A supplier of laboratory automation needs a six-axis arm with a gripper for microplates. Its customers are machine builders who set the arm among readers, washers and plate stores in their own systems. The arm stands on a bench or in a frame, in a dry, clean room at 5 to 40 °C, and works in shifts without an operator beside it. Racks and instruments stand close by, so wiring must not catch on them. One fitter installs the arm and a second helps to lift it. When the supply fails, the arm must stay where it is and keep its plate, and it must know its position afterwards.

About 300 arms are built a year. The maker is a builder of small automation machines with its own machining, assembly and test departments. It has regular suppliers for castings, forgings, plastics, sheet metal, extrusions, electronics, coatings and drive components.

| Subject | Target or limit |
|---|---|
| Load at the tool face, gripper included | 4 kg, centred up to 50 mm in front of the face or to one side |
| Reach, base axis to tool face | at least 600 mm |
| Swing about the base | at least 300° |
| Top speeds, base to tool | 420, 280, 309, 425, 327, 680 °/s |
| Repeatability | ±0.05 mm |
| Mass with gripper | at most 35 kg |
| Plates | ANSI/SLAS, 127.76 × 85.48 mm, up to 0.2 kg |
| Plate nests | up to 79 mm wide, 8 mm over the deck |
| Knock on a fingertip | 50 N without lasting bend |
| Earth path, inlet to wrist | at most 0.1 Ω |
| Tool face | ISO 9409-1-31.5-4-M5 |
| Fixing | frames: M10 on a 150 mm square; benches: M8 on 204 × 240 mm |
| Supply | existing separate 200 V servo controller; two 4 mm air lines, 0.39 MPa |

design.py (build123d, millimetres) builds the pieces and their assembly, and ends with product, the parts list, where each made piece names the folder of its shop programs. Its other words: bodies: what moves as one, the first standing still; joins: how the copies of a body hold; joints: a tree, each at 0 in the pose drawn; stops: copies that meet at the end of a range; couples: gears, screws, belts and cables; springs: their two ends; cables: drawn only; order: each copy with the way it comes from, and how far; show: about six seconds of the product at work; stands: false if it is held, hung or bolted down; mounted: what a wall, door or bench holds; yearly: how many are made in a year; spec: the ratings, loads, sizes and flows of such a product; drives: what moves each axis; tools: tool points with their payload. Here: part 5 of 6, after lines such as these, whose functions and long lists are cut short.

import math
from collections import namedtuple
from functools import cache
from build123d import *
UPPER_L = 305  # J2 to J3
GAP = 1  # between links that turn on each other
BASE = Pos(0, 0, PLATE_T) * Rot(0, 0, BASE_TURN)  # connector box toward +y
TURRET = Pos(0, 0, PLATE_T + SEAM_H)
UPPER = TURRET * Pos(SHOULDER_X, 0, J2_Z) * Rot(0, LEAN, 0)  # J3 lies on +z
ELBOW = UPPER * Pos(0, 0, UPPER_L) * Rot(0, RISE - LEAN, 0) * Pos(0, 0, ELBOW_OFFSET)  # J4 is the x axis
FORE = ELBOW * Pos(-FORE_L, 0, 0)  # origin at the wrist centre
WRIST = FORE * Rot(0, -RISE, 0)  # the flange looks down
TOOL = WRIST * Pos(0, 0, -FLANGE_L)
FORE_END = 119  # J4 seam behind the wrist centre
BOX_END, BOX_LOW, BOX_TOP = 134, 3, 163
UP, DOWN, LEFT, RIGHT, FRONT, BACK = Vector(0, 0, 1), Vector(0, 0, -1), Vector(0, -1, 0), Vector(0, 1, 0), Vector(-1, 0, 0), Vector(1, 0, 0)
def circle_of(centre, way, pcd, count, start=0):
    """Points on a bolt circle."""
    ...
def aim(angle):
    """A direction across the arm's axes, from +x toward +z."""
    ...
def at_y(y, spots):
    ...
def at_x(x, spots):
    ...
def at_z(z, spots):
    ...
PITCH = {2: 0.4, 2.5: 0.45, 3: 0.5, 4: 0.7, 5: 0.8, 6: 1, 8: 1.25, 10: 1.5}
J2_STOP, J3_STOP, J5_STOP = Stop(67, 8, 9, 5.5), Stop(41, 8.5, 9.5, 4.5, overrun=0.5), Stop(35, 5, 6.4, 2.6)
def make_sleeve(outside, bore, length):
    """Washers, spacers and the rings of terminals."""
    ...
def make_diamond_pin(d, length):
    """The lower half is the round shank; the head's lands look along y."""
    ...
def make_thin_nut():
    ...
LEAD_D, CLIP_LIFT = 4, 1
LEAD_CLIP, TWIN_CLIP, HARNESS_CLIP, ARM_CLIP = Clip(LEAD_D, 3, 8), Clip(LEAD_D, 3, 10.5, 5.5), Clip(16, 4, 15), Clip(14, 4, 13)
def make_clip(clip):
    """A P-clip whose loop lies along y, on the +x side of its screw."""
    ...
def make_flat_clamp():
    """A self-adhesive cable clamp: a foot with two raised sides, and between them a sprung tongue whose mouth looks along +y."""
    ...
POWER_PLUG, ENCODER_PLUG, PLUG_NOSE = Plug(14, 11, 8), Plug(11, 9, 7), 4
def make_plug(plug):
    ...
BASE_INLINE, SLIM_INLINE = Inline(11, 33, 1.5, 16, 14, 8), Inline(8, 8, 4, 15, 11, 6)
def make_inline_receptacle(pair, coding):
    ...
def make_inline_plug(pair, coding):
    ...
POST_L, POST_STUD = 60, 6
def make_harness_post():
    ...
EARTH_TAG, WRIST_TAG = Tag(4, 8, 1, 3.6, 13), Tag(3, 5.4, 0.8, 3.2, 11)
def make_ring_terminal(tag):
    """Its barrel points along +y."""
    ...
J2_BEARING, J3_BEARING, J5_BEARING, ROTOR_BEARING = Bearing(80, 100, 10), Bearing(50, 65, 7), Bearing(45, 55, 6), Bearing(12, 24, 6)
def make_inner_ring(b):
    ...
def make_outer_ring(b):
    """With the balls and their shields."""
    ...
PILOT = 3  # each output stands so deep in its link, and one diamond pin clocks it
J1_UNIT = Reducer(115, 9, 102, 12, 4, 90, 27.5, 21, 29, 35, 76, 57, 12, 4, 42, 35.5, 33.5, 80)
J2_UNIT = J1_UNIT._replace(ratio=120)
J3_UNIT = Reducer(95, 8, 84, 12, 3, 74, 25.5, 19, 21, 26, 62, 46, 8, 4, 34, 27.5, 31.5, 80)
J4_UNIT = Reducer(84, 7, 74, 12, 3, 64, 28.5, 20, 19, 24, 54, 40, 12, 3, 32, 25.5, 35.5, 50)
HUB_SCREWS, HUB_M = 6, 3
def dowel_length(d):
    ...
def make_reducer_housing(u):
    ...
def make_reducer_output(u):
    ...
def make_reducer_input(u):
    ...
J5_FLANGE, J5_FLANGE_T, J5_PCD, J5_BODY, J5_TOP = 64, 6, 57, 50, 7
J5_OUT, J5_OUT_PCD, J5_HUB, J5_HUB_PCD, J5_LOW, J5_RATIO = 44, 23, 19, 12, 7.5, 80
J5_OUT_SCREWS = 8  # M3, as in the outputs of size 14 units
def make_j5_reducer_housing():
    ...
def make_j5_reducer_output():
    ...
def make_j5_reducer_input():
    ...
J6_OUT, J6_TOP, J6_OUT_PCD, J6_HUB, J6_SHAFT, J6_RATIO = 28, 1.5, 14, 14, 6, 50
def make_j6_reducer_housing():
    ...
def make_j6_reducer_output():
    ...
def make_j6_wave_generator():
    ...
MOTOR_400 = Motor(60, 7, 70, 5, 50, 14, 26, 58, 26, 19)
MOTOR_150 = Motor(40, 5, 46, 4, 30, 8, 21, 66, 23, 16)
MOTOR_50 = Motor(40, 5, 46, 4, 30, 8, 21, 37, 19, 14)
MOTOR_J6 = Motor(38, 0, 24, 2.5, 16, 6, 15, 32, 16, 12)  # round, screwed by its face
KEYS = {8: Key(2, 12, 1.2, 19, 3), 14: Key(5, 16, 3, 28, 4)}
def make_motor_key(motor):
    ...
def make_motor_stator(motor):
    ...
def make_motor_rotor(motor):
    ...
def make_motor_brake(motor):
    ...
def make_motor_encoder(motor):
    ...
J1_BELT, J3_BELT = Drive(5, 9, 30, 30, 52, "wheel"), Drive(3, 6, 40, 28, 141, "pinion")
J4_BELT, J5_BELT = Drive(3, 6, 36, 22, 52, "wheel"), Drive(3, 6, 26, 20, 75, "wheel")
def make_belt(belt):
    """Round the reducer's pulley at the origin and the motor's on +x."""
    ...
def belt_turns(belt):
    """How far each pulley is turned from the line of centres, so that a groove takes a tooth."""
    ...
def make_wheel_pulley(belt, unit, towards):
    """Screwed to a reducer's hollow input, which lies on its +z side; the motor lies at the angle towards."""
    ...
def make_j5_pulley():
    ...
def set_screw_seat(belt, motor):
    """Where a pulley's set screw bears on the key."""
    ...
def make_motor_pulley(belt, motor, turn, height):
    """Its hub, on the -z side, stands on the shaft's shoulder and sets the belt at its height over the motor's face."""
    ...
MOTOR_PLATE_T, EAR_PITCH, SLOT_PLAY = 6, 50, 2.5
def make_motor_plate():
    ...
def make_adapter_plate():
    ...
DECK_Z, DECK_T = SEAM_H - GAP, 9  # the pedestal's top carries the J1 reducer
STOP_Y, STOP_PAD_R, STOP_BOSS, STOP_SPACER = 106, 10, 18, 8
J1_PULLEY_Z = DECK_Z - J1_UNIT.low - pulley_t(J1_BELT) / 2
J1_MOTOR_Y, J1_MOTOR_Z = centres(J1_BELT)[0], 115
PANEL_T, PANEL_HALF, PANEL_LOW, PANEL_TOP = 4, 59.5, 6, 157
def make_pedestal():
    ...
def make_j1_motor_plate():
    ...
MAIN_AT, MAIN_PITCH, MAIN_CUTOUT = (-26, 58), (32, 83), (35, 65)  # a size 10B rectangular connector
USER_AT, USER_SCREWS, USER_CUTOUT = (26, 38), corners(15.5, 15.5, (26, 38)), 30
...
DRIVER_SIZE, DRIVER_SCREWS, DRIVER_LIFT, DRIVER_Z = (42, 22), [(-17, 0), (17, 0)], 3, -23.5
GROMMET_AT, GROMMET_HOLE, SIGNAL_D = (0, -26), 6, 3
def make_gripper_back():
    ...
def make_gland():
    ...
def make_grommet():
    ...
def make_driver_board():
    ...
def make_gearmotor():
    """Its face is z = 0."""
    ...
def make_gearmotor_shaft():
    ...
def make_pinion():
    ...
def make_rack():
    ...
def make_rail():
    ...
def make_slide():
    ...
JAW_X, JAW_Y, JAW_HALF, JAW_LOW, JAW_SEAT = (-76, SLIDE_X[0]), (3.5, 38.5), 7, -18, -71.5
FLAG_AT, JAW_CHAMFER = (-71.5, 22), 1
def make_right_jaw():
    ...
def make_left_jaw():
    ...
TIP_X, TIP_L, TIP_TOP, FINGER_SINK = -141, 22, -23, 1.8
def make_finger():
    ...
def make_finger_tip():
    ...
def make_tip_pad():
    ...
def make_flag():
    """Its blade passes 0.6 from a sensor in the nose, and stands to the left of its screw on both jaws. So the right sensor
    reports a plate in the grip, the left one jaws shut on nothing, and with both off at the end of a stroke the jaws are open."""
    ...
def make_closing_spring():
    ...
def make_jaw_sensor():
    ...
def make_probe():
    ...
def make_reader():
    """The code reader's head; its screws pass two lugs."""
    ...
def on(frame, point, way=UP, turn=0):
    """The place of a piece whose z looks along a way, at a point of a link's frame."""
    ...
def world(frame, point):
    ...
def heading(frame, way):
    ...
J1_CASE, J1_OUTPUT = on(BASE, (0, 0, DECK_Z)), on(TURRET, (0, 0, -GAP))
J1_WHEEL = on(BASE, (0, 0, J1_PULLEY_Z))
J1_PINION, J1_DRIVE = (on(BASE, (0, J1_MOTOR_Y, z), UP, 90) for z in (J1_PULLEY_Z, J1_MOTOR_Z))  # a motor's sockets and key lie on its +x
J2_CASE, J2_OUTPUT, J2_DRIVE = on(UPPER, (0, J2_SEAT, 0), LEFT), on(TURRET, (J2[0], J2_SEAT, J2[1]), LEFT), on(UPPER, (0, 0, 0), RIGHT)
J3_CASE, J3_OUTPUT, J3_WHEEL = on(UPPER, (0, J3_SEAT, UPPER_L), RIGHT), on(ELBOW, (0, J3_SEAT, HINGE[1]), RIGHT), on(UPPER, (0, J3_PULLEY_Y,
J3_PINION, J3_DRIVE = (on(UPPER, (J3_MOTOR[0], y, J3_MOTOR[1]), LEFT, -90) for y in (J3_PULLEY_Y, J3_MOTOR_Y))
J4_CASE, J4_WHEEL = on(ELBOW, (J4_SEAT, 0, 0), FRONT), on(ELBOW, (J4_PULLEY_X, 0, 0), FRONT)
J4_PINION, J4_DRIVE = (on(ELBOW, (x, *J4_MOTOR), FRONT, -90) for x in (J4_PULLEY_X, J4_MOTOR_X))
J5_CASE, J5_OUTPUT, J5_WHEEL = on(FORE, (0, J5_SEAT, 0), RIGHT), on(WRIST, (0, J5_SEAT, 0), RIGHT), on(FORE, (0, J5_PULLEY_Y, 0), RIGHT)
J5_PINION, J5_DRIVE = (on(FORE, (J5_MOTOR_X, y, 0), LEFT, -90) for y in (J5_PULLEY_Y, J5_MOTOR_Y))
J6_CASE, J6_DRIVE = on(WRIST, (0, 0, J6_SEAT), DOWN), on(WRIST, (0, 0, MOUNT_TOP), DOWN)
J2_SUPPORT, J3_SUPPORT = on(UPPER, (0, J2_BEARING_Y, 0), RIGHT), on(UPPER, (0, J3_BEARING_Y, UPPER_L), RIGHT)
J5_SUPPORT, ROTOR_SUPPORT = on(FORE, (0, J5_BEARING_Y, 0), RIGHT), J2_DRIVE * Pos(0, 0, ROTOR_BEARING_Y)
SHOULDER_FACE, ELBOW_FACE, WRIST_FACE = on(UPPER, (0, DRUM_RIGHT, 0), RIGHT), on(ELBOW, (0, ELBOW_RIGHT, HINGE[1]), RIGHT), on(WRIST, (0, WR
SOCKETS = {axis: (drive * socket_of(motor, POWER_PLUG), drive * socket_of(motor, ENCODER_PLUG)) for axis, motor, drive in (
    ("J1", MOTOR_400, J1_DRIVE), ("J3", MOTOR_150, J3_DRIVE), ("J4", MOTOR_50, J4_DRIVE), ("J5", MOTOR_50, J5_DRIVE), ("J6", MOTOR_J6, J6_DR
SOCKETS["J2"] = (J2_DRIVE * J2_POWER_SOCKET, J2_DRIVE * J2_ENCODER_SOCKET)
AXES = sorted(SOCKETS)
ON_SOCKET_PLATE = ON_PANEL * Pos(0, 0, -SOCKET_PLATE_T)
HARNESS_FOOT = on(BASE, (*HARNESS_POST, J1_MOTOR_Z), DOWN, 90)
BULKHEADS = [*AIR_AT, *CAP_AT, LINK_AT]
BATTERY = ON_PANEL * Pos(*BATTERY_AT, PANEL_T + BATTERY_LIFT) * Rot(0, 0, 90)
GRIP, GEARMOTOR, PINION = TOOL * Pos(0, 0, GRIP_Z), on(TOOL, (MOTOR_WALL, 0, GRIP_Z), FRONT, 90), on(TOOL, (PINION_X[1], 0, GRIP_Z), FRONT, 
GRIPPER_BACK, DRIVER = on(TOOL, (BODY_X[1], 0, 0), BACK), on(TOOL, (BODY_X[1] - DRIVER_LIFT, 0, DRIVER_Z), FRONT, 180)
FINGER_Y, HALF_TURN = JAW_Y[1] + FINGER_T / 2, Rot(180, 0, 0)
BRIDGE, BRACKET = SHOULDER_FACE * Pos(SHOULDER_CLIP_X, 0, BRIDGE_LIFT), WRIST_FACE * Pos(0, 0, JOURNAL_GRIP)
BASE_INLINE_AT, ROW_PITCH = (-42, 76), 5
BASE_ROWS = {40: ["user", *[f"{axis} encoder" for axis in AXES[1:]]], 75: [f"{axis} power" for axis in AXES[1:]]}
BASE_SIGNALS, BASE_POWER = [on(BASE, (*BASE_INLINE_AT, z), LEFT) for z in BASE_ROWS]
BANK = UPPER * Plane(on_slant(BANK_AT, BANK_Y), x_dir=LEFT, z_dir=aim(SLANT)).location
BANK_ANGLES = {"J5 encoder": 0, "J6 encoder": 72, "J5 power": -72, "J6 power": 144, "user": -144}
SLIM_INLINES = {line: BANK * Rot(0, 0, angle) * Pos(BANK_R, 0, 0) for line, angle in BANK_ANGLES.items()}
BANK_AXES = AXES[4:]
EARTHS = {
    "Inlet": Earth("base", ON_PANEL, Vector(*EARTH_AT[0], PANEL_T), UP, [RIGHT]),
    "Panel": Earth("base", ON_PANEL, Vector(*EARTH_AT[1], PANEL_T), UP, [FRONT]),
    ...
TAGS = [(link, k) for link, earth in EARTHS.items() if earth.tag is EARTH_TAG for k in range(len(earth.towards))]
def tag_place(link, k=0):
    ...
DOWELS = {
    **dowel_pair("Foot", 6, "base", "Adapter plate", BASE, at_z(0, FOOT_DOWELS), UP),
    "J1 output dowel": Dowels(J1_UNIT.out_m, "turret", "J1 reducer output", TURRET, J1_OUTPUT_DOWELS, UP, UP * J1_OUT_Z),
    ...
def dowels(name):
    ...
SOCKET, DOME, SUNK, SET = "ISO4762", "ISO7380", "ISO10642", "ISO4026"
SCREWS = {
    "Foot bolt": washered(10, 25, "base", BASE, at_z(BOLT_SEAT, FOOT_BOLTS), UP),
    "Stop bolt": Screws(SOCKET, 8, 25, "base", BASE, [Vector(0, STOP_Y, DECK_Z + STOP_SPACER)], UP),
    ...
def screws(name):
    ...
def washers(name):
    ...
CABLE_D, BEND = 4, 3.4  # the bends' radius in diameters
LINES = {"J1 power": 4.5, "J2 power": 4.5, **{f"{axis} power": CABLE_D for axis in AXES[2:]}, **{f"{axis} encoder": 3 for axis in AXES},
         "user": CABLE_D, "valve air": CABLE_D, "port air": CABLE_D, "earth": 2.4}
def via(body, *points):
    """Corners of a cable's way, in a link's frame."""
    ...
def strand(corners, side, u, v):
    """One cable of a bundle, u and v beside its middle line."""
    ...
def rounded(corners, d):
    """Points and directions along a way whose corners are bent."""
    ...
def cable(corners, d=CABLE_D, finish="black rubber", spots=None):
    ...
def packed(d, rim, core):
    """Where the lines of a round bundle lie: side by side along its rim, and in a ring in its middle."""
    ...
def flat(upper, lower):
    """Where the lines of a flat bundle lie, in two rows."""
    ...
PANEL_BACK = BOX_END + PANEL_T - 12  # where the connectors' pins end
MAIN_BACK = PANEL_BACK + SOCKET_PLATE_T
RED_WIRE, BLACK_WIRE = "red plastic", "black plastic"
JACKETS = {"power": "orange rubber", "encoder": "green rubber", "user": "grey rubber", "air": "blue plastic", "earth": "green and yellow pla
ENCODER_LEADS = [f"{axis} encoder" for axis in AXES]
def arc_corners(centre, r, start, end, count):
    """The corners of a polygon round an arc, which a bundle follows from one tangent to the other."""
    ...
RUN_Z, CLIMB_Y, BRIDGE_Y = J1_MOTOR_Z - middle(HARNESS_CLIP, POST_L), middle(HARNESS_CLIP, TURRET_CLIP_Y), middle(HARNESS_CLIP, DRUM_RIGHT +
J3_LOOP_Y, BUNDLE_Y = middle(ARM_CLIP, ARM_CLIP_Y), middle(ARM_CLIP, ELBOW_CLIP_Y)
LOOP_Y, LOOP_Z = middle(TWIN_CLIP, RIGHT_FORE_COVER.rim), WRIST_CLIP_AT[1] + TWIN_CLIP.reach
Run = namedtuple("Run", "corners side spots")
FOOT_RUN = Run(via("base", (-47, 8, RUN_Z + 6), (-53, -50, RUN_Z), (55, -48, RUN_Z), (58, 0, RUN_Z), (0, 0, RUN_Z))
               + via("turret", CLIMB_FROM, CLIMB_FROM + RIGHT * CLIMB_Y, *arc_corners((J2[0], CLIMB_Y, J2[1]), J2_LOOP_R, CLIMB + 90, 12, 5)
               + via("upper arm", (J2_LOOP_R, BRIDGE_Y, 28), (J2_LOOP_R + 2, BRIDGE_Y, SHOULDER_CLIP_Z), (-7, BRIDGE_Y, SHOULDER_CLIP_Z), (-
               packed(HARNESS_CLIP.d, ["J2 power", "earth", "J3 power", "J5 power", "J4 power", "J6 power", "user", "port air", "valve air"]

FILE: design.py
SHOULDER_RUN = Run(via("upper arm", (-4, 58.5, 16.5), (-4, 31.5, 43.5), (-8, 20, 104)), Vector(heading(UPPER, BACK)),
                   flat(["valve air", "port air", "user", "J6 power", "J4 power", "J5 power", "J3 power"], ["J2 power", "earth", *ENCODER_LEADS[:1:-1]]))
# The lines that have no plug at the elbow lie in the gaps of the plugs' ring
BANK_SPOTS = {**{line: (BANK_R, angle) for line, angle in BANK_ANGLES.items()}, "J4 encoder": (10, 36), "J4 power": (10.5, -36), "valve air": (10.5, 108), "port air": (10.5, -108)}
CHEEK_RUN = Run(via("upper arm", on_slant(-2, 63), on_slant(BANK_AT, BANK_Y)), Vector(heading(UPPER, LEFT)),
                packed(ARM_CLIP.d, ["J4 power", "J5 power", "port air", "user", "J6 power", "valve air", "earth"], ENCODER_LEADS[3:]))
# J3's loop goes over the axis, down its front and up again. It is clipped at mid travel, and opens as the elbow straightens
ARM_RUN = Run(via("upper arm", on_slant(70, J3_LOOP_Y), on_slant((J3_LOOP_R - SLANT_FROM.X) / aim(SLANT).X, J3_LOOP_Y), *arc_corners((0, J3_LOOP_Y, UPPER_L), J3_LOOP_R, 0, 180, 4),
                  (-J3_LOOP_R, J3_LOOP_Y, J3_LOOP_LOW), (8, J3_LOOP_Y, J3_LOOP_LOW), (0, J3_LOOP_Y, UPPER_L))
              + via("elbow", on_rise(0, BUNDLE_Y), on_rise(ELBOW_CLIP_R + 8, BUNDLE_Y)), CHEEK_RUN.side, CHEEK_RUN.spots)
# Between the elbow's clip and the forearm's bush it lies in a loose coil, which winds up and opens as J4 turns
COIL_RUN = Run(via("elbow", on_rise(72, BUNDLE_Y - 2), (-62, -31, 36), (-67, -31, 1), (-70, 7, 1), (-73, 7, 37), (-76, -31, 37), (-80, -31, 0), (-90, 0, 0)) + via("forearm", (101.5, 0, 0)), UP,
               packed(BUSH_BORE, ["J6 power", "port air", "valve air", "user", "J5 encoder", "J6 encoder", "earth"], ["J5 power"]))
# J6's leads take a slack turn round J5 under the right cover, and pass down the bracket's tongue through the journal
ON_TONGUE = [(WRIST.inverse() * BRACKET * TONGUE * Pos(x, 0, LEAD_D / 2)).position for x in (0, -38)]
TONGUE_WAY = (ON_TONGUE[0] - ON_TONGUE[1]).normalized()
LOOP_LOW_Y, RETURN_AT, RETURN_R = LOOP_Y - 0.6, (24, -12.5), 16.5  # past the clip the loop dips under the cover's slope, and comes back to the axis in one wide bend
WRIST_RUN = Run(via("forearm", (44, LOOP_Y, LOOP_Z), (28, LOOP_Y, LOOP_Z), *arc_corners((0, LOOP_LOW_Y, 0), LOOP_Z, 90, 270, 4),
                    *arc_corners((RETURN_AT[0], LOOP_LOW_Y, RETURN_AT[1]), RETURN_R, -100, 100, 4))
                + via("wrist", ON_TONGUE[0] + TONGUE_WAY * (LOOP_Y - ON_TONGUE[0].Y) / TONGUE_WAY.Y, ON_TONGUE[1]), Vector(heading(FORE, UP)),
                {"J6 power": (-2.7, 0), "J6 encoder": (0.8, 0), "earth": (3.5, 0)})


def along(line, *runs):
    return [corner for run in runs if line in run.spots for corner in strand(run.corners, run.side, *run.spots[line])]


def spots_on(body, place, *points):
    return [(body, Vector(world(place, point))) for point in points]


def line_of(line, way):
    return cable(way, LINES[line], JACKETS[line.split()[-1]])


def base_row(line, *ys):
    """Points in line with a lead's place in its connector at the base, so far toward the panel from where that parts."""
    z = next(z + (lines.index(line) - (len(lines) - 1) / 2) * ROW_PITCH for z, lines in BASE_ROWS.items() if line in lines)
    return via("base", *[(BASE_INLINE_AT[0], BASE_INLINE_AT[1] + y, z) for y in ys])


def panel_tail(line):
    """From the panel to the in-line receptacle."""
    end = base_row(line, BASE_INLINE.receptacle + 16, BASE_INLINE.receptacle)
    start = via("base", (USER_AT[0], PANEL_BACK, USER_AT[1]), (USER_AT[0], PANEL_BACK - 17, USER_AT[1])) if line == "user" else [("base", base_row(line, MAIN_BACK - BASE_INLINE_AT[1])[0][1] + Vector(heading(BASE, BACK * 4)))]
    return line_of(line, start + end)


def laid(line):
    """From the plug at the base into the upper arm, or as far as the cheek."""
    return base_row(line, -BASE_INLINE.plug, -BASE_INLINE.plug - 10) + along(line, FOOT_RUN)[:-1] + along(line, SHOULDER_RUN) + along(line, CHEEK_RUN)[:1]


def in_bank(line, *heights):
    r, angle = BANK_SPOTS[line]
    return spots_on("upper arm", BANK * Rot(0, 0, angle), *[(r, 0, z) for z in heights])


def onward(line):
    """From the elbow's in-line plugs into the elbow, or on into the forearm."""
    start = SLIM_INLINE.plug if line in BANK_ANGLES else -SLIM_INLINE.receptacle - 7
    return in_bank(line, start, SLIM_INLINE.plug + 5) + along(line, ARM_RUN, COIL_RUN)


def into_plug(line, body, straight):
    """The last corner of a lead, so far behind its plug, and its end."""
    axis, kind = line.split()
    plug, socket = (POWER_PLUG, SOCKETS[axis][0]) if kind == "power" else (ENCODER_PLUG, SOCKETS[axis][1])
    return spots_on(body, socket, *[(plug.long / 2 + x, 0, plug.high / 2) for x in (straight, 0)])


def lead(line, way, body, straight):
    return line_of(line, way + into_plug(line, body, straight))


def hose(line, inlet, x, outlet):
    start = via("base", (inlet[0], PANEL_BACK - 2, inlet[1]), (inlet[0], 108 + (inlet[0] - AIR_AT[0][0]) / 5, inlet[1]), (x, 100, 104), (x, 58, 98))
    return line_of(line, start + along(line, FOOT_RUN)[:-1] + along(line, SHOULDER_RUN) + along(line, CHEEK_RUN)[:1] + onward(line) + via("forearm", (*outlet, FORE_ROOF - 10)))


def from_tag(link, k, straight):
    """The end of an earth wire in its terminal, and its first corner."""
    body, tag = EARTHS[link].body, EARTHS[link].tag
    return spots_on(body, tag_place(link, k), *[(0, tag.long + y, tag.barrel / 2 + 0.2) for y in (0, straight)])


def earth_wire(start, way, end):
    return line_of("earth", from_tag(*start) + way + from_tag(*end)[::-1])


def coil(top, bottom, d, turns):
    """The coiled part of the gripper's lead."""
    way = (bottom - top).normalized()
    at, rate = Plane(top, x_dir=FRONT + way * way.X, z_dir=way), (bottom - top).length / (2 * math.pi * turns)
    angles = [k * math.pi / 2 for k in range(round(4 * turns) + 1)]
    return [("forearm", at.from_local_coords((d / 2 * math.cos(w), d / 2 * math.sin(w), rate * w)),
             (at.y_dir * math.cos(w) * d / 2 - at.x_dir * math.sin(w) * d / 2 + at.z_dir * rate).normalized()) for w in angles]


COIL_TOP, COIL_END, COIL_D, COIL_TURNS = Vector(world(FORE, (122, 60, 44))), Vector(world(WRIST, (78, 94, -116))), 13, 24.5
SLEEVE = [(70, 87, -42), (46, 70, -24)]  # where the grey signal lead leaves the black one
CLIP_X, CLIP_Z = CLIP_AT[0] - LEAD_CLIP.reach, FORE_TOP + CLIP_SPACER + LEAD_D / 2 + CLIP_LIFT
# Its loop stays high over the neck, whose corners pass under it as J4 turns
LEAD = [*rounded(via("forearm", (PLUG_AT[0] + 31, PLUG_AT[1], FORE_TOP + PLUG_H), (174, -25, 68), (174, 7, 71), (126, -3, 66), (CLIP_X, -4, CLIP_Z + 1), (CLIP_X, 14, CLIP_Z), (CLIP_X, 46, CLIP_Z)), CABLE_D),
        *coil(COIL_TOP, COIL_END, COIL_D, COIL_TURNS),
        *rounded(via("hand", SLEEVE[0], SLEEVE[1], GLAND_AT + RIGHT * 24, GLAND_AT + LEFT * GLAND_THREAD), CABLE_D)]
FERRITE_WAY = [Vector(-12, 232, -2), Vector(USER_AT[0], 224, USER_AT[1])]  # a straight part of the link cable
FERRITE_AIM = (FERRITE_WAY[1] - FERRITE_WAY[0]).normalized()
DRIVER_TOP, EARTH_FOOT = BODY_X[1] - DRIVER_LIFT - BOARD_T, along("earth", FOOT_RUN)
CABLES = [
    # On the panel. J1's leads lie in a loop behind it, and unplug at the motor
    *[panel_tail(line) for lines in BASE_ROWS.values() for line in lines],
    lead("J1 power", via("base", (-14, MAIN_BACK, 46), (-14, 100, 46), (40, 100, 52), (40, 99, 100), (-27, 91, 100)), "base", 20),
    lead("J1 encoder", via("base", (-14, MAIN_BACK, 56), (-14, 100, 56), (34, 100, 59), (34, 99, 94), (-21, 96, 94), (-21, 95, 42)), "base", 15.5),
    cable(via("base", (8.5, BOX_END - BATTERY_LIFT - BOARD_T, 75), (8.5, 108, 75), (-11.5, 108, 66), (-11.5, MAIN_BACK, 66)), 1.5, RED_WIRE),  # back-up battery
    *[cable(via("base", (x, MAIN_BACK, z), (x, 116, z), (x / 2 - 15, 116, 84), (x / 2 - 15, MAIN_BACK, 84)), 2, "grey plastic") for x, z in CAP_AT],  # brake release and encoder service
    cable(via("base", (LINK_AT[0], PANEL_BACK, LINK_AT[1]), (LINK_AT[0], 110, LINK_AT[1] + 2), (-13, 110, 114), (-13, 110, 79), (-13, MAIN_BACK, 79)), LINK_D, JACKETS["user"]),  # the tool's ten lines
    line_of("earth", from_tag("Inlet", 0, 10) + via("base", (-2, 115, 44), (-20, 115, 38), (-20, MAIN_BACK, 38))),
    # The arm's harness, from the base to the motors of J2, J3 and J4 and to the elbow's plugs
    lead("J2 power", laid("J2 power")[:-3] + via("upper arm", (-22, 38, 34), (-40, 31, 12), (-34, 31, -20)), "upper arm", 15),
    cable(via("upper arm", (0, BRAKE_Y - SHIELD_T, -STATOR_LEAD[1]), (0, STATOR_Y + STACK + WINDING - 0.5, -STATOR_LEAD[1])), 4),  # the J2 stator's own leads
    cable(via("upper arm", (8, BRAKE_Y + 6, -STATOR_LEAD[1]), (17, BRAKE_Y + 6, -STATOR_LEAD[1]), (13.5, BRAKE_Y + 6, -24.5)), 1.5),  # and its brake's
    lead("J2 encoder", laid("J2 encoder")[:-1] + via("upper arm", (-22, BRIDGE_Y, SHOULDER_CLIP_Z)), "upper arm", 16),
    lead("J3 power", laid("J3 power")[:-1] + via("upper arm", (16, 8, 84), (51, 4, 106)), "upper arm", 16),
    lead("J3 encoder", laid("J3 encoder")[:-1] + via("upper arm", (10, 12, 90), (46, 16, 112)), "upper arm", 13),
    # J4's leads loop forward to the seam, so that the neck comes off before they are unplugged
    lead("J4 power", laid("J4 power") + onward("J4 power") + via("elbow", (-56, 31, 27), (-94, 32, 23), (-94, 35, -7)), "elbow", 14.5),
    lead("J4 encoder", laid("J4 encoder") + onward("J4 encoder") + via("elbow", (-54, 29, 31), (-68, 38, 24), (-95, 39, 20), (-95, 39.5, -7.5)), "elbow", 20),
    *[line_of(line, laid(line) + in_bank(line, -SLIM_INLINE.receptacle - 7, -SLIM_INLINE.receptacle)) for line in BANK_ANGLES],
    # The forearm's harness, from those plugs on
    lead("J5 power", onward("J5 power"), "forearm", 18),
    lead("J5 encoder", onward("J5 encoder"), "forearm", 19),
    *[lead(line, onward(line) + via("forearm", (101.5, LOOP_Y, LOOP_Z + WRIST_RUN.spots[line][0])) + along(line, WRIST_RUN), "wrist", straight)
      for line, straight in (("J6 power", 18), ("J6 encoder", 19))],
    line_of("user", onward("user") + via("forearm", (*PLUG_AT, 20), (*PLUG_AT, FORE_TOP - 8))),
    hose("valve air", AIR_AT[1], -46, AIR_INLETS[0]), hose("port air", AIR_AT[0], -41, AIR_INLETS[1]),
    *[cable(via("forearm", (x, y, FORE_TOP - 8), (x, y, z + 2), (x - 11, -4, z)), 1.2, colour)
      for x, y, z, colour in ((101, -17, 30, RED_WIRE), (100, -19, 27, RED_WIRE), (103, -16.5, 24, BLACK_WIRE))],  # the two valves and their return
    # Earth, from screw to screw
    earth_wire(("Panel", 0, 9), via("base", (-40, 104, 97), (-36, 58, 95)) + EARTH_FOOT[:5] + via("turret", (-2, -4, 40), (-12, -9, TURRET_EARTH.Z - 4)), ("Turret", 0, 9)),
    earth_wire(("Turret", 1, 10), via("turret", (-8, 20, 66)) + EARTH_FOOT[6:-1] + along("earth", SHOULDER_RUN), ("Arm", 0, 14)),
    earth_wire(("Arm", 1, 6), along("earth", ARM_RUN)[:-1] + via("elbow", on_rise(56, BUNDLE_Y, -5)), ("Elbow", 0, 26)),
    earth_wire(("Elbow", 1, 12), via("elbow", (-56, 14, 12)) + along("earth", COIL_RUN) + via("forearm", (101.5, LOOP_Y - 1, FORE_EARTH.Z - 3)), ("Forearm", 0, 6)),
    earth_wire(("Forearm", 1, 3), along("earth", WRIST_RUN) + via("wrist", (-26, 9, 24)), ("Wrist", 0, 11)),
    # Outside, and in the gripper
    cable(via("base", (LINK_AT[0] - 9, BOX_END + PANEL_T + 28, LINK_AT[1] - 10), (-52, 172, 104), (-54, 192, 34), (-28, 212, -4), *FERRITE_WAY,
              (USER_AT[0], BOX_END + PANEL_T + 68, USER_AT[1])), LINK_D),
    cable(None, LEAD_D, spots=LEAD),
    cable(via("hand", *SLEEVE), 8),
    cable(via("hand", GLAND_AT + LEFT * GLAND_THREAD, (24.8, 15, -21), (24.8, 2, DRIVER_Z + 1), (DRIVER_TOP, 0, DRIVER_Z + 1)), 2),  # its cores
    cable(via("hand", SLEEVE[1], (39, 54, -6), (44, 22, -3), (53, *GROMMET_AT), (BODY_X[1] - DRIVER_LIFT, *GROMMET_AT)), SIGNAL_D, "grey plastic"),
    *[cable(via("hand", (MOTOR_WALL + GEARMOTOR_L, y + 3, GRIP_Z + 6), (DRIVER_TOP, y, DRIVER_Z + 7)), 1, colour) for y, colour in ((-8.6, RED_WIRE), (-7.4, BLACK_WIRE))],  # gearmotor
    *[cable(via("hand", (NOSE_X + 10, y, z), (-30, y, z - 1), (-4, y, z - 2), (22, y, z - 2), (DRIVER_TOP, y * 0.8, z - 5)), 1.5) for y, z in SENSORS],
    *[cable(via("hand", (PROBE_AT[0], PROBE_AT[1] + y, BODY_Z[0] + 4), (PROBE_AT[0] - 3, -7 + y, -35.8), (25, -16 + y, -35), (DRIVER_TOP - 3, -16 + y, DRIVER_Z - 7)), 1, colour) for y, colour in ((-0.7, RED_WIRE), (0.7, BLACK_WIRE))],  # probe
    cable(via("hand", (13.5, READER_LEAD[1], BODY_Z[0] - 1), (*READER_LEAD, BODY_Z[0] - 3), (*READER_LEAD, -32), (DRIVER_TOP, 15, -31)), 0.9),  # reader
]


if __name__ == "__main__":
    rack, slide, finger, finger_tip, tip_pad, flag = make_rack(), make_slide(), make_finger(), make_finger_tip(), make_tip_pad(), make_flag()
    flat_clamp, arm_clip, harness_clip = make_flat_clamp(), make_clip(ARM_CLIP), make_clip(HARNESS_CLIP)
    tips = [on(GRIP, (TIP_X, side * FINGER_Y, TIP_TOP), UP, 90 - 90 * side) for side in (1, -1)]
    assembly = Compound(children=[
        BASE * make_adapter_plate(),  # Adapter plate-1
        BASE * make_pedestal(),  # Pedestal-1
        *[pin for pin in dowels("Foot dowel")],  # Foot dowel
        *[pin for pin in dowels("Foot diamond pin")],  # Foot diamond pin
        *[washer for washer in washers("Foot bolt")],  # Foot washer
        on(BASE, (0, STOP_Y, DECK_Z)) * make_sleeve(13, 8.4, STOP_SPACER),  # Stop sleeve-1
        J1_CASE * make_reducer_housing(J1_UNIT),  # J1 reducer housing-1
        J1_CASE * make_reducer_input(J1_UNIT),  # J1 wave generator-1
        J1_OUTPUT * make_reducer_output(J1_UNIT),  # J1 reducer output-1
        J1_WHEEL * make_wheel_pulley(J1_BELT, J1_UNIT, 90),  # J1 input pulley-1
        J1_WHEEL * Rot(0, 0, 90) * make_belt(J1_BELT),  # J1 belt-1
        J1_PINION * make_motor_pulley(J1_BELT, MOTOR_400, belt_turns(J1_BELT)[1], J1_PULLEY_Z - J1_MOTOR_Z),  # J1 motor pulley-1
        J1_DRIVE * make_motor_key(MOTOR_400),  # J1 motor key-1
        on(J1_DRIVE, (0, 0, MOTOR_PLATE_T), DOWN, 90) * make_j1_motor_plate(),  # J1 motor plate-1
        *[washer for washer in washers("J1 plate screw")],  # J1 plate washer
        HARNESS_FOOT * make_harness_post(),  # Harness post-1
        HARNESS_FOOT * Pos(0, 0, POST_L) * harness_clip,  # Harness clip-1
        J1_DRIVE * make_motor_stator(MOTOR_400),  # J1 motor stator-1
        J1_DRIVE * make_motor_rotor(MOTOR_400),  # J1 motor rotor-1
        J1_DRIVE * make_motor_brake(MOTOR_400),  # J1 motor brake-1
        J1_DRIVE * make_motor_encoder(MOTOR_400),  # J1 motor encoder-1
        *[SOCKETS[axis][0] * make_plug(POWER_PLUG) for axis in AXES],  # Power plug
        *[SOCKETS[axis][1] * make_plug(ENCODER_PLUG) for axis in AXES],  # Encoder plug
        ON_PANEL * make_connector_panel(),  # Connector panel-1
        ON_SOCKET_PLATE * make_socket_plate(),  # Socket plate-1
        on(ON_SOCKET_PLATE, (*MAIN_AT, 0), DOWN) * make_main_connector(),  # Main connector-1
        on(ON_SOCKET_PLATE, (*MAIN_AT, 0), DOWN) * make_main_connector_cap(),  # Main connector cap-1
        on(ON_PANEL, (*USER_AT, 0), DOWN) * make_user_connector(),  # User connector-1
        *[on(ON_PANEL, p, DOWN) * make_air_fitting() for p in at_z(0, AIR_AT)],  # Air fitting
        *[on(ON_SOCKET_PLATE, p, DOWN) * make_capped_socket() for p in at_z(0, CAP_AT)],  # Capped socket
        on(ON_PANEL, (*LINK_AT, 0), DOWN, 180) * make_link_plug(),  # Link plug-1
        on(BASE, (FERRITE_WAY[0] + FERRITE_WAY[1]) / 2, FERRITE_AIM) * make_ferrite(),  # Ferrite-1
        *[on(ON_PANEL, p) * make_thin_nut() for p in at_z(PANEL_T, BULKHEADS)],  # Bulkhead nut
        BATTERY * make_battery_board(),  # Battery board-1
        *[on(BATTERY, p, DOWN) * make_sleeve(6, 3.2, BATTERY_LIFT) for p in at_z(0, BATTERY_SCREWS)],  # Battery board spacer
        BASE_POWER * make_inline_receptacle(BASE_INLINE, "power"),  # Base receptacle-1
        BASE_POWER * make_inline_plug(BASE_INLINE, "power"),  # Base plug-1
        BASE_SIGNALS * make_inline_receptacle(BASE_INLINE, "encoder"),  # Base signal receptacle-1
        BASE_SIGNALS * make_inline_plug(BASE_INLINE, "encoder"),  # Base signal plug-1
        *[tag_place(*tag) * make_ring_terminal(EARTH_TAG) for tag in TAGS],  # Earth terminal
        *[washer for washer in washers("Earth screw")],  # Earth washer
        *[screw for screw in screws("Earth screw")],  # Earth screw
        *[screw for screw in screws("Base clip screw")],  # Base clip screw
        *[screw for screw in screws("Foot bolt")],  # Foot bolt
        *[screw for screw in screws("Stop bolt")],  # Stop bolt
        *[screw for screw in screws("J1 reducer screw")],  # J1 reducer screw
        *[screw for screw in screws("J1 pulley screw")],  # J1 pulley screw
        *[screw for screw in screws("J1 motor screw")],  # J1 motor screw
        *[screw for screw in screws("J1 set screw")],  # J1 set screw
        *[screw for screw in screws("J1 plate screw")],  # J1 plate screw
        *[screw for screw in screws("Panel screw")],  # Panel screw
        *[screw for screw in screws("Main connector screw")],  # Main connector screw
        *[screw for screw in screws("Socket plate screw")],  # Socket plate screw
        *[screw for screw in screws("User connector screw")],  # User connector screw
        *[screw for screw in screws("Battery board screw")],  # Battery board screw

        TURRET * make_turret(),  # Turret-1
        TURRET * make_turret_cheek(),  # Turret cheek-1
        *[pin for pin in dowels("Turret dowel")],  # Turret dowel
        *[pin for pin in dowels("Turret diamond pin")],  # Turret diamond pin
        *[pin for pin in dowels("J1 output dowel")],  # J1 output dowel
        *[pin for pin in dowels("J2 output dowel")],  # J2 output dowel
        TURRET * make_short_shoulder_cover(),  # Short shoulder cover-1
        TURRET * make_long_shoulder_cover(),  # Long shoulder cover-1
        TURRET * make_floor_cover(),  # Floor cover-1
        on(TURRET, (0, 0, J1_OUT_Z + HUB_T)) * make_j1_cable_tube(),  # J1 cable tube-1
        J2_OUTPUT * make_reducer_output(J2_UNIT),  # J2 reducer output-1
        J2_SUPPORT * make_outer_ring(J2_BEARING),  # J2 bearing outer ring-1
        on(TURRET, TURRET_CLIP_AT, RIGHT, -90 - CLIMB) * harness_clip,  # Harness clip-2
        *[screw for screw in screws("Turret clip screw")],  # Turret clip screw
        *[screw for screw in screws("Turret earth screw")],  # Turret earth screw
        *[screw for screw in screws("J1 output screw")],  # J1 output screw
        *[screw for screw in screws("J1 tube screw")],  # J1 tube screw
        *[screw for screw in screws("Floor cover screw")],  # Floor cover screw
        *[screw for screw in screws("J2 output screw")],  # J2 output screw
        *[screw for screw in screws("Turret cheek screw")],  # Turret cheek screw
        *[screw for screw in screws("Short cover screw")],  # Short cover screw
        *[screw for screw in screws("Long cover screw")],  # Long cover screw

        UPPER * make_upper_arm(),  # Upper arm-1
        UPPER * make_upper_arm_cheek(),  # Upper arm cheek-1
        *[pin for pin in dowels("Arm dowel")],  # Arm dowel
        *[pin for pin in dowels("Arm diamond pin")],  # Arm diamond pin
        *[pin for pin in dowels("J2 stop pin")],  # J2 stop pin

        UPPER * make_left_elbow_cover(),  # Left elbow cover-1
        UPPER * make_right_elbow_cover(),  # Right elbow cover-1
        UPPER * make_hatch(),  # Hatch-1
        SHOULDER_FACE * make_shoulder_ring(),  # Shoulder ring-1
        J2_SUPPORT * make_inner_ring(J2_BEARING),  # J2 bearing inner ring-1
        J2_CASE * make_reducer_housing(J2_UNIT),  # J2 reducer housing-1
        J2_CASE * make_reducer_input(J2_UNIT),  # J2 wave generator-1
        J2_DRIVE * make_j2_rotor_shaft(),  # J2 rotor shaft-1
        J2_DRIVE * make_j2_stator(),  # J2 motor stator-1
        J2_DRIVE * Pos(0, 0, STATOR_Y) * make_sleeve(AIR_D - 1.2, ROTOR_BORE, STACK),  # J2 motor rotor-1
        J2_DRIVE * make_j2_end_shield(),  # J2 end shield-1
        SOCKETS["J2"][0] * make_power_socket(),  # J2 power socket-1
        ROTOR_SUPPORT * make_inner_ring(ROTOR_BEARING),  # Rotor bearing inner ring-1
        ROTOR_SUPPORT * make_outer_ring(ROTOR_BEARING),  # Rotor bearing outer ring-1
        J2_DRIVE * make_j2_brake(),  # J2 brake-1
        J2_DRIVE * make_j2_brake_disc(),  # J2 brake disc-1
        J2_DRIVE * make_j2_encoder(),  # J2 encoder-1
        J2_DRIVE * Pos(0, 0, ENCODER_Y + 0.5) * make_sleeve(22, ENCODER_BORE, 6),  # J2 encoder hub-1
        J3_CASE * make_reducer_housing(J3_UNIT),  # J3 reducer housing-1
        J3_CASE * make_reducer_input(J3_UNIT),  # J3 wave generator-1
        J3_WHEEL * make_wheel_pulley(J3_BELT, J3_UNIT, -J3_TOWARDS),  # J3 input pulley-1
        J3_WHEEL * Rot(0, 0, -J3_TOWARDS) * make_belt(J3_BELT),  # J3 belt-1
        J3_PINION * make_motor_pulley(J3_BELT, MOTOR_150, 90 + J3_TOWARDS - belt_turns(J3_BELT)[1], J3_MOTOR_Y - J3_PULLEY_Y),  # J3 motor pulley-1
        *[drive * make_motor_key(MOTOR_50) for drive in (J3_DRIVE, J4_DRIVE, J5_DRIVE)],  # Motor key
        on(J3_DRIVE, (0, 0, MOTOR_PLATE_T), DOWN, -90) * make_j3_motor_plate(),  # J3 motor plate-1
        *[washer for washer in washers("J3 plate screw")],  # J3 plate washer
        J3_DRIVE * make_motor_stator(MOTOR_150),  # J3 motor stator-1
        J3_DRIVE * make_motor_rotor(MOTOR_150),  # J3 motor rotor-1
        J3_DRIVE * make_motor_brake(MOTOR_150),  # J3 motor brake-1
        J3_DRIVE * make_motor_encoder(MOTOR_150),  # J3 motor encoder-1
        J3_SUPPORT * make_outer_ring(J3_BEARING),  # J3 bearing outer ring-1
        BRIDGE * make_harness_bridge(),  # Harness bridge-1
        on(BRIDGE, BRIDGE_CLIP_AT, UP, -90) * harness_clip,  # Harness clip-3
        *[SLIM_INLINES[f"{axis} power"] * make_inline_receptacle(SLIM_INLINE, "power") for axis in BANK_AXES],  # Elbow receptacle
        *[SLIM_INLINES[f"{axis} power"] * make_inline_plug(SLIM_INLINE, "power") for axis in BANK_AXES],  # Elbow plug
        *[SLIM_INLINES[f"{axis} encoder"] * make_inline_receptacle(SLIM_INLINE, "encoder") for axis in BANK_AXES],  # Elbow signal receptacle
        *[SLIM_INLINES[f"{axis} encoder"] * make_inline_plug(SLIM_INLINE, "encoder") for axis in BANK_AXES],  # Elbow signal plug
        SLIM_INLINES["user"] * make_inline_receptacle(SLIM_INLINE, "user"),  # User line receptacle-1
        SLIM_INLINES["user"] * make_inline_plug(SLIM_INLINE, "user"),  # User line plug-1
        on(UPPER, ARM_CLIP_AT, RIGHT, -90 - SLANT) * arm_clip,  # Arm cable clip-1
        *[screw for screw in screws("Bridge screw")],  # Bridge screw
        *[screw for screw in screws("Shoulder clip screw")],  # Shoulder clip screw
        *[screw for screw in screws("Socket screw")],  # Socket screw
        *[screw for screw in screws("Arm earth screw")],  # Arm earth screw
        *[screw for screw in screws("Arm clip screw")],  # Arm clip screw
        *[screw for screw in screws("J2 reducer screw")],  # J2 reducer screw
        *[screw for screw in screws("Rotor shaft screw")],  # Rotor shaft screw
        *[screw for screw in screws("End shield screw")],  # End shield screw
        *[screw for screw in screws("Brake screw")],  # Brake screw
        *[screw for screw in screws("Encoder screw")],  # Encoder screw
        *[screw for screw in screws("Shoulder ring screw")],  # Shoulder ring screw
        *[screw for screw in screws("J3 reducer screw")],  # J3 reducer screw
        *[screw for screw in screws("J3 pulley screw")],  # J3 pulley screw
        *[screw for screw in screws("J3 motor screw")],  # J3 motor screw
        *[screw for screw in screws("J3 set screw")],  # J3 set screw
        *[screw for screw in screws("J3 plate screw")],  # J3 plate screw
        *[screw for screw in screws("Arm cheek screw")],  # Arm cheek screw
        *[screw for screw in screws("Left elbow cover screw")],  # Left elbow cover screw
        *[screw for screw in screws("Right elbow cover screw")],  # Right elbow cover screw
        *[screw for screw in screws("Hatch screw")],  # Hatch screw

        ELBOW * make_elbow_housing(),  # Elbow housing-1
        ELBOW * make_elbow_neck(),  # Elbow neck-1
        ELBOW_FACE * make_elbow_ring(),  # Elbow ring-1
        J3_SUPPORT * make_inner_ring(J3_BEARING),  # J3 bearing inner ring-1
        J3_OUTPUT * make_reducer_output(J3_UNIT),  # J3 reducer output-1
        ELBOW * BELT_HATCH.seat.location * make_belt_hatch(),  # Belt hatch-1
        ELBOW * MOTOR_HATCH.seat.location * make_motor_hatch(),  # Motor hatch-1
        ELBOW * TOP_CLAMP.location * flat_clamp,  # Flat cable clamp-1
        ELBOW * SIDE_CLAMP.location * flat_clamp,  # Flat cable clamp-2
        on(ELBOW, ELBOW_CLIP_AT, RIGHT, 90 + ELBOW_RISE) * arm_clip,  # Arm cable clip-2
        *[pin for pin in dowels("J3 output dowel")],  # J3 output dowel
        *[pin for pin in dowels("Neck dowel")],  # Neck dowel
        *[pin for pin in dowels("Neck diamond pin")],  # Neck diamond pin
        J4_CASE * make_reducer_housing(J4_UNIT),  # J4 reducer housing-1
        J4_CASE * make_reducer_input(J4_UNIT),  # J4 wave generator-1
        J4_WHEEL * make_wheel_pulley(J4_BELT, J4_UNIT, -J4_TOWARDS),  # J4 input pulley-1
        J4_WHEEL * Rot(0, 0, -J4_TOWARDS) * make_belt(J4_BELT),  # J4 belt-1
        J4_PINION * make_motor_pulley(J4_BELT, MOTOR_50, 90 + belt_turns(J4_BELT)[1] - J4_TOWARDS, J4_MOTOR_X - J4_PULLEY_X),  # J4 motor pulley-1
        on(ELBOW, (J4_MOTOR_X - MOTOR_PLATE_T, 0, 0), BACK) * make_j4_motor_plate(),  # J4 motor plate-1
        *[washer for washer in washers("J4 plate screw")],  # J4 plate washer
        J4_DRIVE * make_motor_stator(MOTOR_50),  # Wrist motor stator-1
        J4_DRIVE * make_motor_rotor(MOTOR_50),  # Wrist motor rotor-1
        J4_DRIVE * make_motor_brake(MOTOR_50),  # Wrist motor brake-1
        J4_DRIVE * make_motor_encoder(MOTOR_50),  # Wrist motor encoder-1
        *[screw for screw in screws("J3 output screw")],  # J3 output screw
        *[screw for screw in screws("Elbow ring screw")],  # Elbow ring screw
        *[screw for screw in screws("Neck screw")],  # Neck screw
        *[screw for screw in screws("J4 reducer screw")],  # J4 reducer screw
        *[screw for screw in screws("J4 pulley screw")],  # J4 pulley screw
        *[screw for screw in screws("J4 motor screw")],  # J4 motor screw
        *[screw for screw in screws("J4 set screw")],  # J4 set screw
        *[screw for screw in screws("J4 plate screw")],  # J4 plate screw
        *[screw for screw in screws("Belt hatch screw")],  # Belt hatch screw
        *[screw for screw in screws("Motor hatch screw")],  # Motor hatch screw
        *[screw for screw in screws("Elbow earth screw")],  # Elbow earth screw
        *[screw for screw in screws("J3 stop screw")],  # J3 stop screw
        *[screw for screw in screws("Elbow clip screw")],  # Elbow clip screw

        FORE * make_forearm(),  # Forearm-1
        FORE * make_left_forearm_cover(),  # Left forearm cover-1
        FORE * make_right_forearm_cover(),  # Right forearm cover-1
        J4_CASE * make_reducer_output(J4_UNIT),  # J4 reducer output-1
        on(FORE, (FORE_END - FORE_BACK, 0, 0), BACK) * make_j4_cable_tube(),  # J4 cable tube-1
        on(FORE, (FORE_END - FORE_BACK + BUSH_SUNK, 0, 0), BACK) * make_sleeve(J4_TUBE_BORE, BUSH_BORE, BUSH_L),  # Harness bush-1
        *[pin for pin in dowels("J4 output dowel")],  # J4 output dowel
        *[pin for pin in dowels("J5 stop pin")],  # J5 stop pin
        on(FORE, (FORK_END[0][0], 0, 0), FRONT) * make_window_plate(),  # Window plate-1
        FORE * make_valve_block(),  # Valve block-1
        *[on(FORE, p) * make_port_plug() for p in at_z(PORT_TOP, AIR_PORTS)],  # Port plug
        on(FORE, (*PLUG_AT, FORE_TOP)) * make_user_plug(),  # User plug-1
        on(FORE, (*CLIP_AT, FORE_TOP)) * make_sleeve(6, 3.2, CLIP_SPACER),  # Lead clip spacer-1
        on(FORE, (*CLIP_AT, FORE_TOP + CLIP_SPACER), UP, 180) * make_clip(LEAD_CLIP),  # Lead clip-1
        on(FORE, *at_y(RIGHT_FORE_COVER.rim, [WRIST_CLIP_AT]), RIGHT, -90) * make_clip(TWIN_CLIP),  # Wrist clip-1
        J5_CASE * make_j5_reducer_housing(),  # J5 reducer housing-1
        J5_CASE * make_j5_reducer_input(),  # J5 wave generator-1
        J5_WHEEL * make_j5_pulley(),  # J5 input pulley-1
        J5_WHEEL * make_belt(J5_BELT),  # J5 belt-1
        J5_PINION * make_motor_pulley(J5_BELT, MOTOR_50, 90 - belt_turns(J5_BELT)[1], J5_MOTOR_Y - J5_PULLEY_Y),  # J5 motor pulley-1
        on(J5_DRIVE, (0, 0, MOTOR_PLATE_T), DOWN) * make_motor_plate(),  # Motor plate-1
        *[washer for washer in washers("J5 plate screw")],  # J5 plate washer
        J5_DRIVE * make_motor_stator(MOTOR_50),  # Wrist motor stator-2
        J5_DRIVE * make_motor_rotor(MOTOR_50),  # Wrist motor rotor-2
        J5_DRIVE * make_motor_brake(MOTOR_50),  # Wrist motor brake-2
        J5_DRIVE * make_motor_encoder(MOTOR_50),  # Wrist motor encoder-2
        J5_SUPPORT * make_outer_ring(J5_BEARING),  # J5 bearing outer ring-1
        *[screw for screw in screws("J4 output screw")],  # J4 output screw
        *[screw for screw in screws("J4 tube screw")],  # J4 tube screw
        *[screw for screw in screws("Window screw")],  # Window screw
        *[screw for screw in screws("Valve screw")],  # Valve screw
        *[screw for screw in screws("User plug screw")],  # User plug screw
        *[screw for screw in screws("Lead clip screw")],  # Lead clip screw
        *[screw for screw in screws("J5 reducer screw")],  # J5 reducer screw
        *[screw for screw in screws("J5 pulley screw")],  # J5 pulley screw
        *[screw for screw in screws("J5 motor screw")],  # J5 motor screw
        *[screw for screw in screws("J5 set screw")],  # J5 set screw
        *[screw for screw in screws("J5 plate screw")],  # J5 plate screw
        *[screw for screw in screws("Wrist clip screw")],  # Wrist clip screw
        *[screw for screw in screws("Forearm earth screw")],  # Forearm earth screw
        *[screw for screw in screws("Left forearm cover screw")],  # Left forearm cover screw
        *[screw for screw in screws("Right forearm cover screw")],  # Right forearm cover screw

        WRIST * make_wrist_drum(),  # Wrist drum-1
        WRIST * make_wrist_lid(),  # Wrist lid-1
        J5_OUTPUT * make_j5_reducer_output(),  # J5 reducer output-1
        *[pin for pin in dowels("J5 output dowel")],  # J5 output dowel
        WRIST_FACE * make_wrist_journal(),  # Wrist journal-1
        BRACKET * make_lead_bracket(),  # Lead bracket-1
        BRACKET * TONGUE * Pos(-TIE_AT, 0, 0) * make_cable_tie(),  # Cable tie-1
        tag_place("Wrist") * make_ring_terminal(WRIST_TAG),  # Wrist earth terminal-1
        J5_SUPPORT * make_inner_ring(J5_BEARING),  # J5 bearing inner ring-1
        WRIST * make_j6_motor_mount(),  # J6 motor mount-1
        J6_DRIVE * make_motor_stator(MOTOR_J6),  # J6 motor stator-1
        J6_DRIVE * make_motor_rotor(MOTOR_J6),  # J6 motor rotor-1
        J6_DRIVE * make_motor_brake(MOTOR_J6),  # J6 motor brake-1
        J6_DRIVE * make_motor_encoder(MOTOR_J6),  # J6 motor encoder-1
        J6_CASE * make_j6_reducer_housing(),  # J6 reducer housing-1
        J6_CASE * make_j6_wave_generator(),  # J6 wave generator-1
        *[screw for screw in screws("J5 output screw")],  # J5 output screw
        *[screw for screw in screws("Journal screw")],  # Journal screw
        *[screw for screw in screws("J6 motor screw")],  # J6 motor screw
        *[screw for screw in screws("J6 reducer screw")],  # J6 reducer screw
        *[screw for screw in screws("Wrist lid screw")],  # Wrist lid screw
        *[screw for screw in screws("Wrist earth screw")],  # Wrist earth screw

        J6_CASE * make_j6_reducer_output(),  # J6 reducer output-1
        TOOL * make_tool_flange(),  # Tool flange-1
        *[pin for pin in dowels("J6 output dowel")],  # J6 output dowel
        *[pin for pin in dowels("Tool dowel")],  # Tool dowel
        *[pin for pin in dowels("Gripper dowel")],  # Gripper dowel
        *[pin for pin in dowels("Gripper diamond pin")],  # Gripper diamond pin
        *[pin for pin in dowels("Nose dowel")],  # Nose dowel
        *[pin for pin in dowels("Nose diamond pin")],  # Nose diamond pin
        *[pin for pin in dowels("Nose spring pin")],  # Nose spring pin
        *[pin for pin in dowels("Rack spring pin")],  # Rack spring pin
        TOOL * make_gripper_adapter(),  # Gripper adapter-1
        TOOL * make_gripper_body(),  # Gripper body-1
        TOOL * make_gripper_nose(),  # Gripper nose-1
        GRIPPER_BACK * make_gripper_back(),  # Gripper back-1
        on(TOOL, GLAND_AT, RIGHT) * make_gland(),  # Cable gland-1
        on(TOOL, GRIPPER_CLAMP_AT, RIGHT) * flat_clamp,  # Flat cable clamp-3
        on(GRIPPER_BACK, (*GROMMET_AT, 0)) * make_grommet(),  # Grommet-1
        DRIVER * make_driver_board(),  # Driver board-1
        *[on(DRIVER, p, DOWN) * make_sleeve(5, 2.7, DRIVER_LIFT) for p in at_z(0, DRIVER_SCREWS)],  # Driver board spacer
        GEARMOTOR * make_gearmotor(),  # Gearmotor-1
        GEARMOTOR * make_gearmotor_shaft(),  # Gearmotor shaft-1
        PINION * make_pinion(),  # Pinion-1
        GRIP * make_rail(),  # Jaw rail-1
        GRIP * slide,  # Jaw slide-1
        GRIP * HALF_TURN * slide,  # Jaw slide-2
        GRIP * rack,  # Rack-1
        GRIP * HALF_TURN * rack,  # Rack-2
        on(GRIP, SPRING_HOOKS[0], (SPRING_HOOKS[1] - SPRING_HOOKS[0]).normalized()) * make_closing_spring(),  # Closing spring-1
        GRIP * make_right_jaw(),  # Right jaw-1
        GRIP * make_left_jaw(),  # Left jaw-1
        *[GRIP * Pos(0, side * FINGER_Y, 0) * finger for side in (1, -1)],  # Finger
        *[tip * finger_tip for tip in tips],  # Finger tip
        *[tip * tip_pad for tip in tips],  # Tip pad
        *[GRIP * Pos(FLAG_AT[0], side * FLAG_AT[1], JAW_HALF) * flag for side in (1, -1)],  # Flag
        *[on(TOOL, p, FRONT) * make_jaw_sensor() for p in at_x(NOSE_X, SENSORS)],  # Jaw sensor
        on(TOOL, (*PROBE_AT, BODY_Z[0]), DOWN) * make_probe(),  # Teach probe-1
        on(TOOL, (0, 0, BODY_Z[0]), DOWN) * make_reader(),  # Code reader-1
        *[screw for screw in screws("J6 output screw")],  # J6 output screw
        *[screw for screw in screws("Tool screw")],  # Tool screw
        *[screw for screw in screws("Gripper screw")],  # Gripper screw
        *[screw for screw in screws("Gearmotor screw")],  # Gearmotor screw
        *[screw for screw in screws("Pinion set screw")],  # Pinion set screw
        *[screw for screw in screws("Rail screw")],  # Rail screw
        *[screw for screw in screws("Nose screw")],  # Nose screw
        *[screw for screw in screws("Driver board screw")],  # Driver board screw
        *[screw for screw in screws("Gripper back screw")],  # Gripper back screw
        *[screw for screw in screws("Reader screw")],  # Reader screw
        *[screw for screw in screws("Right rack screw")],  # Right rack screw
        *[screw for screw in screws("Right jaw screw")],  # Right jaw screw
        *[screw for screw in screws("Right finger screw")],  # Right finger screw
        *[screw for screw in screws("Right tip screw")],  # Right tip screw
        *[screw for screw in screws("Right flag screw")],  # Right flag screw
        *[screw for screw in screws("Right sensor screw")],  # Right sensor screw
        *[screw for screw in screws("Left rack screw")],  # Left rack screw
        *[screw for screw in screws("Left jaw screw")],  # Left jaw screw
        *[screw for screw in screws("Left finger screw")],  # Left finger screw
        *[screw for screw in screws("Left tip screw")],  # Left tip screw
        *[screw for screw in screws("Left flag screw")],  # Left flag screw
        *[screw for screw in screws("Left sensor screw")],  # Left sensor screw
    ])


# ---------------------------------------------------------------- the product
WHITE, CREAM, CREAM_PAINT, BLACK, BARE, STAINLESS = "#e6e9ee paint", "#e2dac6 plastic", "#e2dac6 paint", "black paint", "aluminium", "stainless steel"
CAST, BAR, SHEET = "aluminium A356", "aluminium 6061-T6", "stainless steel 304"
MADE = [
    (CAST, WHITE, ["Pedestal", "Turret", "Turret cheek", "Upper arm", "Upper arm cheek", "Elbow housing", "Elbow neck", "Forearm"]),
    (CAST, BLACK, ["Wrist drum"]),
    ("ABS", CREAM, ["Short shoulder cover", "Long shoulder cover", "Floor cover", "Left elbow cover", "Right elbow cover", "Hatch", "Left forearm cover", "Right forearm cover"]),
    ("ABS", "black plastic", ["Wrist lid"]),
    (BAR, BARE, ["Adapter plate", "J1 motor plate", "J3 motor plate", "Motor plate", "J4 motor plate", "J2 end shield", "Gripper adapter", "Right jaw", "Left jaw", "Finger tip"]),
    ("acetal (POM)", "white plastic", ["J1 cable tube", "J4 cable tube"]),
    ("aluminium 7075-T6", BARE, ["Finger"]),
    (BAR, "#17171a anodised aluminium", ["Gripper nose", "Gripper back"]),
    (BAR, "#4a4d5a anodised aluminium", ["Gripper body"]),
    ("steel C45", "blackened steel", ["Shoulder ring", "Elbow ring", "J2 rotor shaft", "Wrist journal", "J6 motor mount", "Tool flange", "Pinion", "Rack"]),
    (SHEET, STAINLESS, ["Connector panel", "Socket plate", "Flag", "Harness bridge", "Lead bracket"]),
    ("spring steel", "steel", ["Closing spring"]),
    ("aluminium 5052-H32", WHITE, ["Window plate"]),
    ("FR4", "green", ["Battery board", "Driver board"]),
    ("aluminium 5052-H32", CREAM_PAINT, ["Belt hatch", "Motor hatch"]),
]
BELTED = ("J1", "J3", "J4", "J5")


def bought(name, material, finish, grams, threads=None, **more):
    return {"bought": name, "material": material, "finish": finish, "grams": grams, **({"threads": threads} if threads else {}), **more}


def threads(mouths, into, m, depth, male=False, pitch=None):
    return [{"male": male, "d": m, "pitch": pitch or PITCH[m], "from": list(p), "to": list(p + into * depth)} for p in mouths]


def shank(m, length, pitch=None):
    return threads([Vector()], DOWN, m, length, True, pitch)


def reducer(axis, name, grams, output_threads, input_threads=None):
    return {f"{axis} reducer housing": bought(name, "steel", "blackened steel", grams[0]), f"{axis} reducer output": bought(name, "steel", "steel", grams[1], output_threads),
            f"{axis} wave generator": bought(name, "steel", "steel", grams[2], input_threads)}


def hollow_reducer(axis, u, size, torque, grams):
    # Their inputs run in shielded bearings without lip seals, which leaves about 0.15 N m of drag at J3 and 0.08 at J4
    return reducer(axis, f"strain wave reducer, hollow unit {size}, {u.ratio} to 1, {torque} N m, bore {u.bore}, non-contact input seals, output spigot {PILOT + GAP} high with locating hole", grams,
                   threads(circle_of((0, 0, u.top), UP, u.out_pcd, u.out_screws), DOWN, u.out_m, 1.5 * u.out_m),
                   threads(circle_of((0, 0, -u.low), UP, u.hub_pcd, HUB_SCREWS), UP, HUB_M, 1.5 * HUB_M))


def servo(axis, rating, grams, face_threads=None):
    name = f"AC servomotor 200 V {rating}, 3000 rpm rated, 6000 top, with thermal protector, 24 V holding brake and absolute encoder"
    return {f"{axis} motor stator": bought(name, "steel", "black paint", grams[0], face_threads), f"{axis} motor rotor": bought(name, "steel", "steel", grams[1]),
            f"{axis} motor brake": bought(name, "steel", "grey paint", grams[2]), f"{axis} motor encoder": bought(name, "PBT", "black plastic", grams[3])}


def belt_drive(axis, belt, motor, grams):
    form, key, seat = f"round-tooth {belt.pitch} mm", KEYS[motor.shaft], set_screw_seat(belt, motor)
    rims = {which: "without flanges" if which == belt.plain else "flanged" for which in ("wheel", "pinion")}
    return {f"{axis} belt": bought(f"timing belt {form}, {belt.width} wide, endless, {belt.teeth * belt.pitch} long, {belt.teeth} teeth", "rubber", "black rubber", grams[0], flexible=True),
            f"{axis} input pulley": bought(f"timing pulley {form}, {belt.wheel} teeth, {rims['wheel']}, face mount with H7 pilot", "aluminium", BARE, grams[1]),
            f"{axis} motor pulley": bought(f"timing pulley {form}, {belt.pinion} teeth, {rims['pinion']}, with hub and keyway", "aluminium", BARE, grams[2],
                                           threads([Vector(key.hub / 2, 0, seat.Z)], FRONT, key.m, key.hub / 2 - seat.X - 0.2))}


def bearing(axis, b, kilonewtons, grams):
    name = f"thin section bearing {b.bore} x {b.outside} x {b.width}, radial, {kilonewtons} kN"
    return {f"{axis} bearing outer ring": bought(name, "bearing steel", "ground steel", grams[0]), f"{axis} bearing inner ring": bought(name, "bearing steel", "ground steel", grams[1])}


def inline(where, name, grams):
    return {f"{where} {half}": bought(name, "PBT", "black plastic", g) for half, g in zip(("receptacle", "plug"), grams)}


FRAMELESS, BRAKE, ENCODER = "frameless servomotor kit 200 V 400 W, stator 85 x 13, 1.4 N m, 6000 rpm top, potted, with protector", "spring-applied brake 1.3 N m, 24 V, bore 10, 56 x 18, flange", "absolute kit encoder 17 bit, 5 V, bore 8"
MAIN_SOCKET, GEARMOTOR_NAME = "rectangular power inlet size 10B, 75 poles and earth, 250 V 10 A, with cover and lever", "planetary gear motor 22 mm, 24 V, 90 rpm, 0.25 N m"
GUIDE = "crossed roller gripper guide, rail 9 x 60, two slides with 13 mm travel"  # the slides overhang the rail; their cages stay on it

# Screws that carry the drives and J3's stop are class 12.9, the others stainless. In aluminium they get 0.6 N m (M2.5), 1.1 (M3), 2.5 (M4) or 5 (M5), half of what strips the thread.
# Class 12.9 is never electroplated, since hydrogen would crack it: it is blackened and oiled, and the bright screws in the loose cheeks have a zinc flake coat.
# The screws in the reducers' steel outputs get 1.1 N m (M2.5), 1.4 (M3) or 4 (M4), so that friction carries the peak torque: 280 N m at J1 and J2.
CARRYING = {"reducer", "output", "pulley", "motor", "plate", "shaft", "shield", "brake", "ring", "cheek", "neck", "journal", "tool", "rack"}
HIGH_TENSILE = [name for name, s in SCREWS.items() if s.standard in (SOCKET, SUNK) and CARRYING & set(name.lower().split())] + ["J3 stop screw"]
SCREW_COATS = {**dict.fromkeys(HIGH_TENSILE, "blackened steel"), **dict.fromkeys(("Turret cheek screw", "Arm cheek screw"), "zinc flake steel")}
PIECES = {
    **{name: {"folder": name.lower().replace(" ", "_"), "material": material, "finish": finish} for material, finish, names in MADE for name in names},
    **{name: {"bought": f"{s.standard} M{s.m}x{s.length}" + " 12.9" * (name in HIGH_TENSILE), "finish": SCREW_COATS.get(name, STAINLESS)} for name, s in SCREWS.items()},
    **{name: {"bought": f"ISO2338 {pin.d}x{dowel_length(pin.d)}"} for name, pin in DOWELS.items() if pin.about is None and name != "J2 stop pin"},
    "J2 stop pin": bought(f"hardened dowel pin {J2_STOP.d} m6 x {dowel_length(J2_STOP.d)}, steel, ISO 8734", "hardened steel, 60 HRC", "ground steel", 7.9),
    **{name: bought(f"diamond locating pin {pin.d} x {dowel_length(pin.d)}, hardened, shank ground to s6", "steel", "steel", round(0.00785 * make_diamond_pin(pin.d, dowel_length(pin.d)).volume, 1))
       for name, pin in DOWELS.items() if pin.about is not None},
    **{f"{where} spring pin": bought(f"grooved pin ISO 8740 {SPRING_PIN} x {dowel_length(SPRING_PIN)}", "steel", "steel", 0.1) for where in ("Nose", "Rack")},
    **{name: bought(f"parallel key DIN 6885 A {key.wide} x {key.wide} x {key.long}", "steel", "steel", grams) for name, key, grams in (("J1 motor key", KEYS[14], 2.9), ("Motor key", KEYS[8], 0.4))},
    **hollow_reducer("J1", J1_UNIT, 25, 63, (1428, 420, 200)), **hollow_reducer("J2", J2_UNIT, "25 high torque", 87, (1428, 420, 200)),
    **hollow_reducer("J3", J3_UNIT, 20, 34, (960, 276, 90)), **hollow_reducer("J4", J4_UNIT, 17, 16, (700, 200, 90)),
    **reducer("J5", f"strain wave reducer, flat unit 14, {J5_RATIO} to 1, 7.8 N m", (165, 90, 15), threads(circle_of((0, 0, J5_TOP), UP, J5_OUT_PCD, J5_OUT_SCREWS), DOWN, 3, 6.5),
              threads(circle_of((0, 0, -J5_LOW), UP, J5_HUB_PCD, 3), UP, 2.5, 4)),
    **reducer("J6", f"strain wave reducer, unit 11, {J6_RATIO} to 1, 3.5 N m", (170, 35, 15), threads(circle_of((0, 0, J6_TOP), UP, J6_OUT_PCD, 6), DOWN, 2.5, 5)),
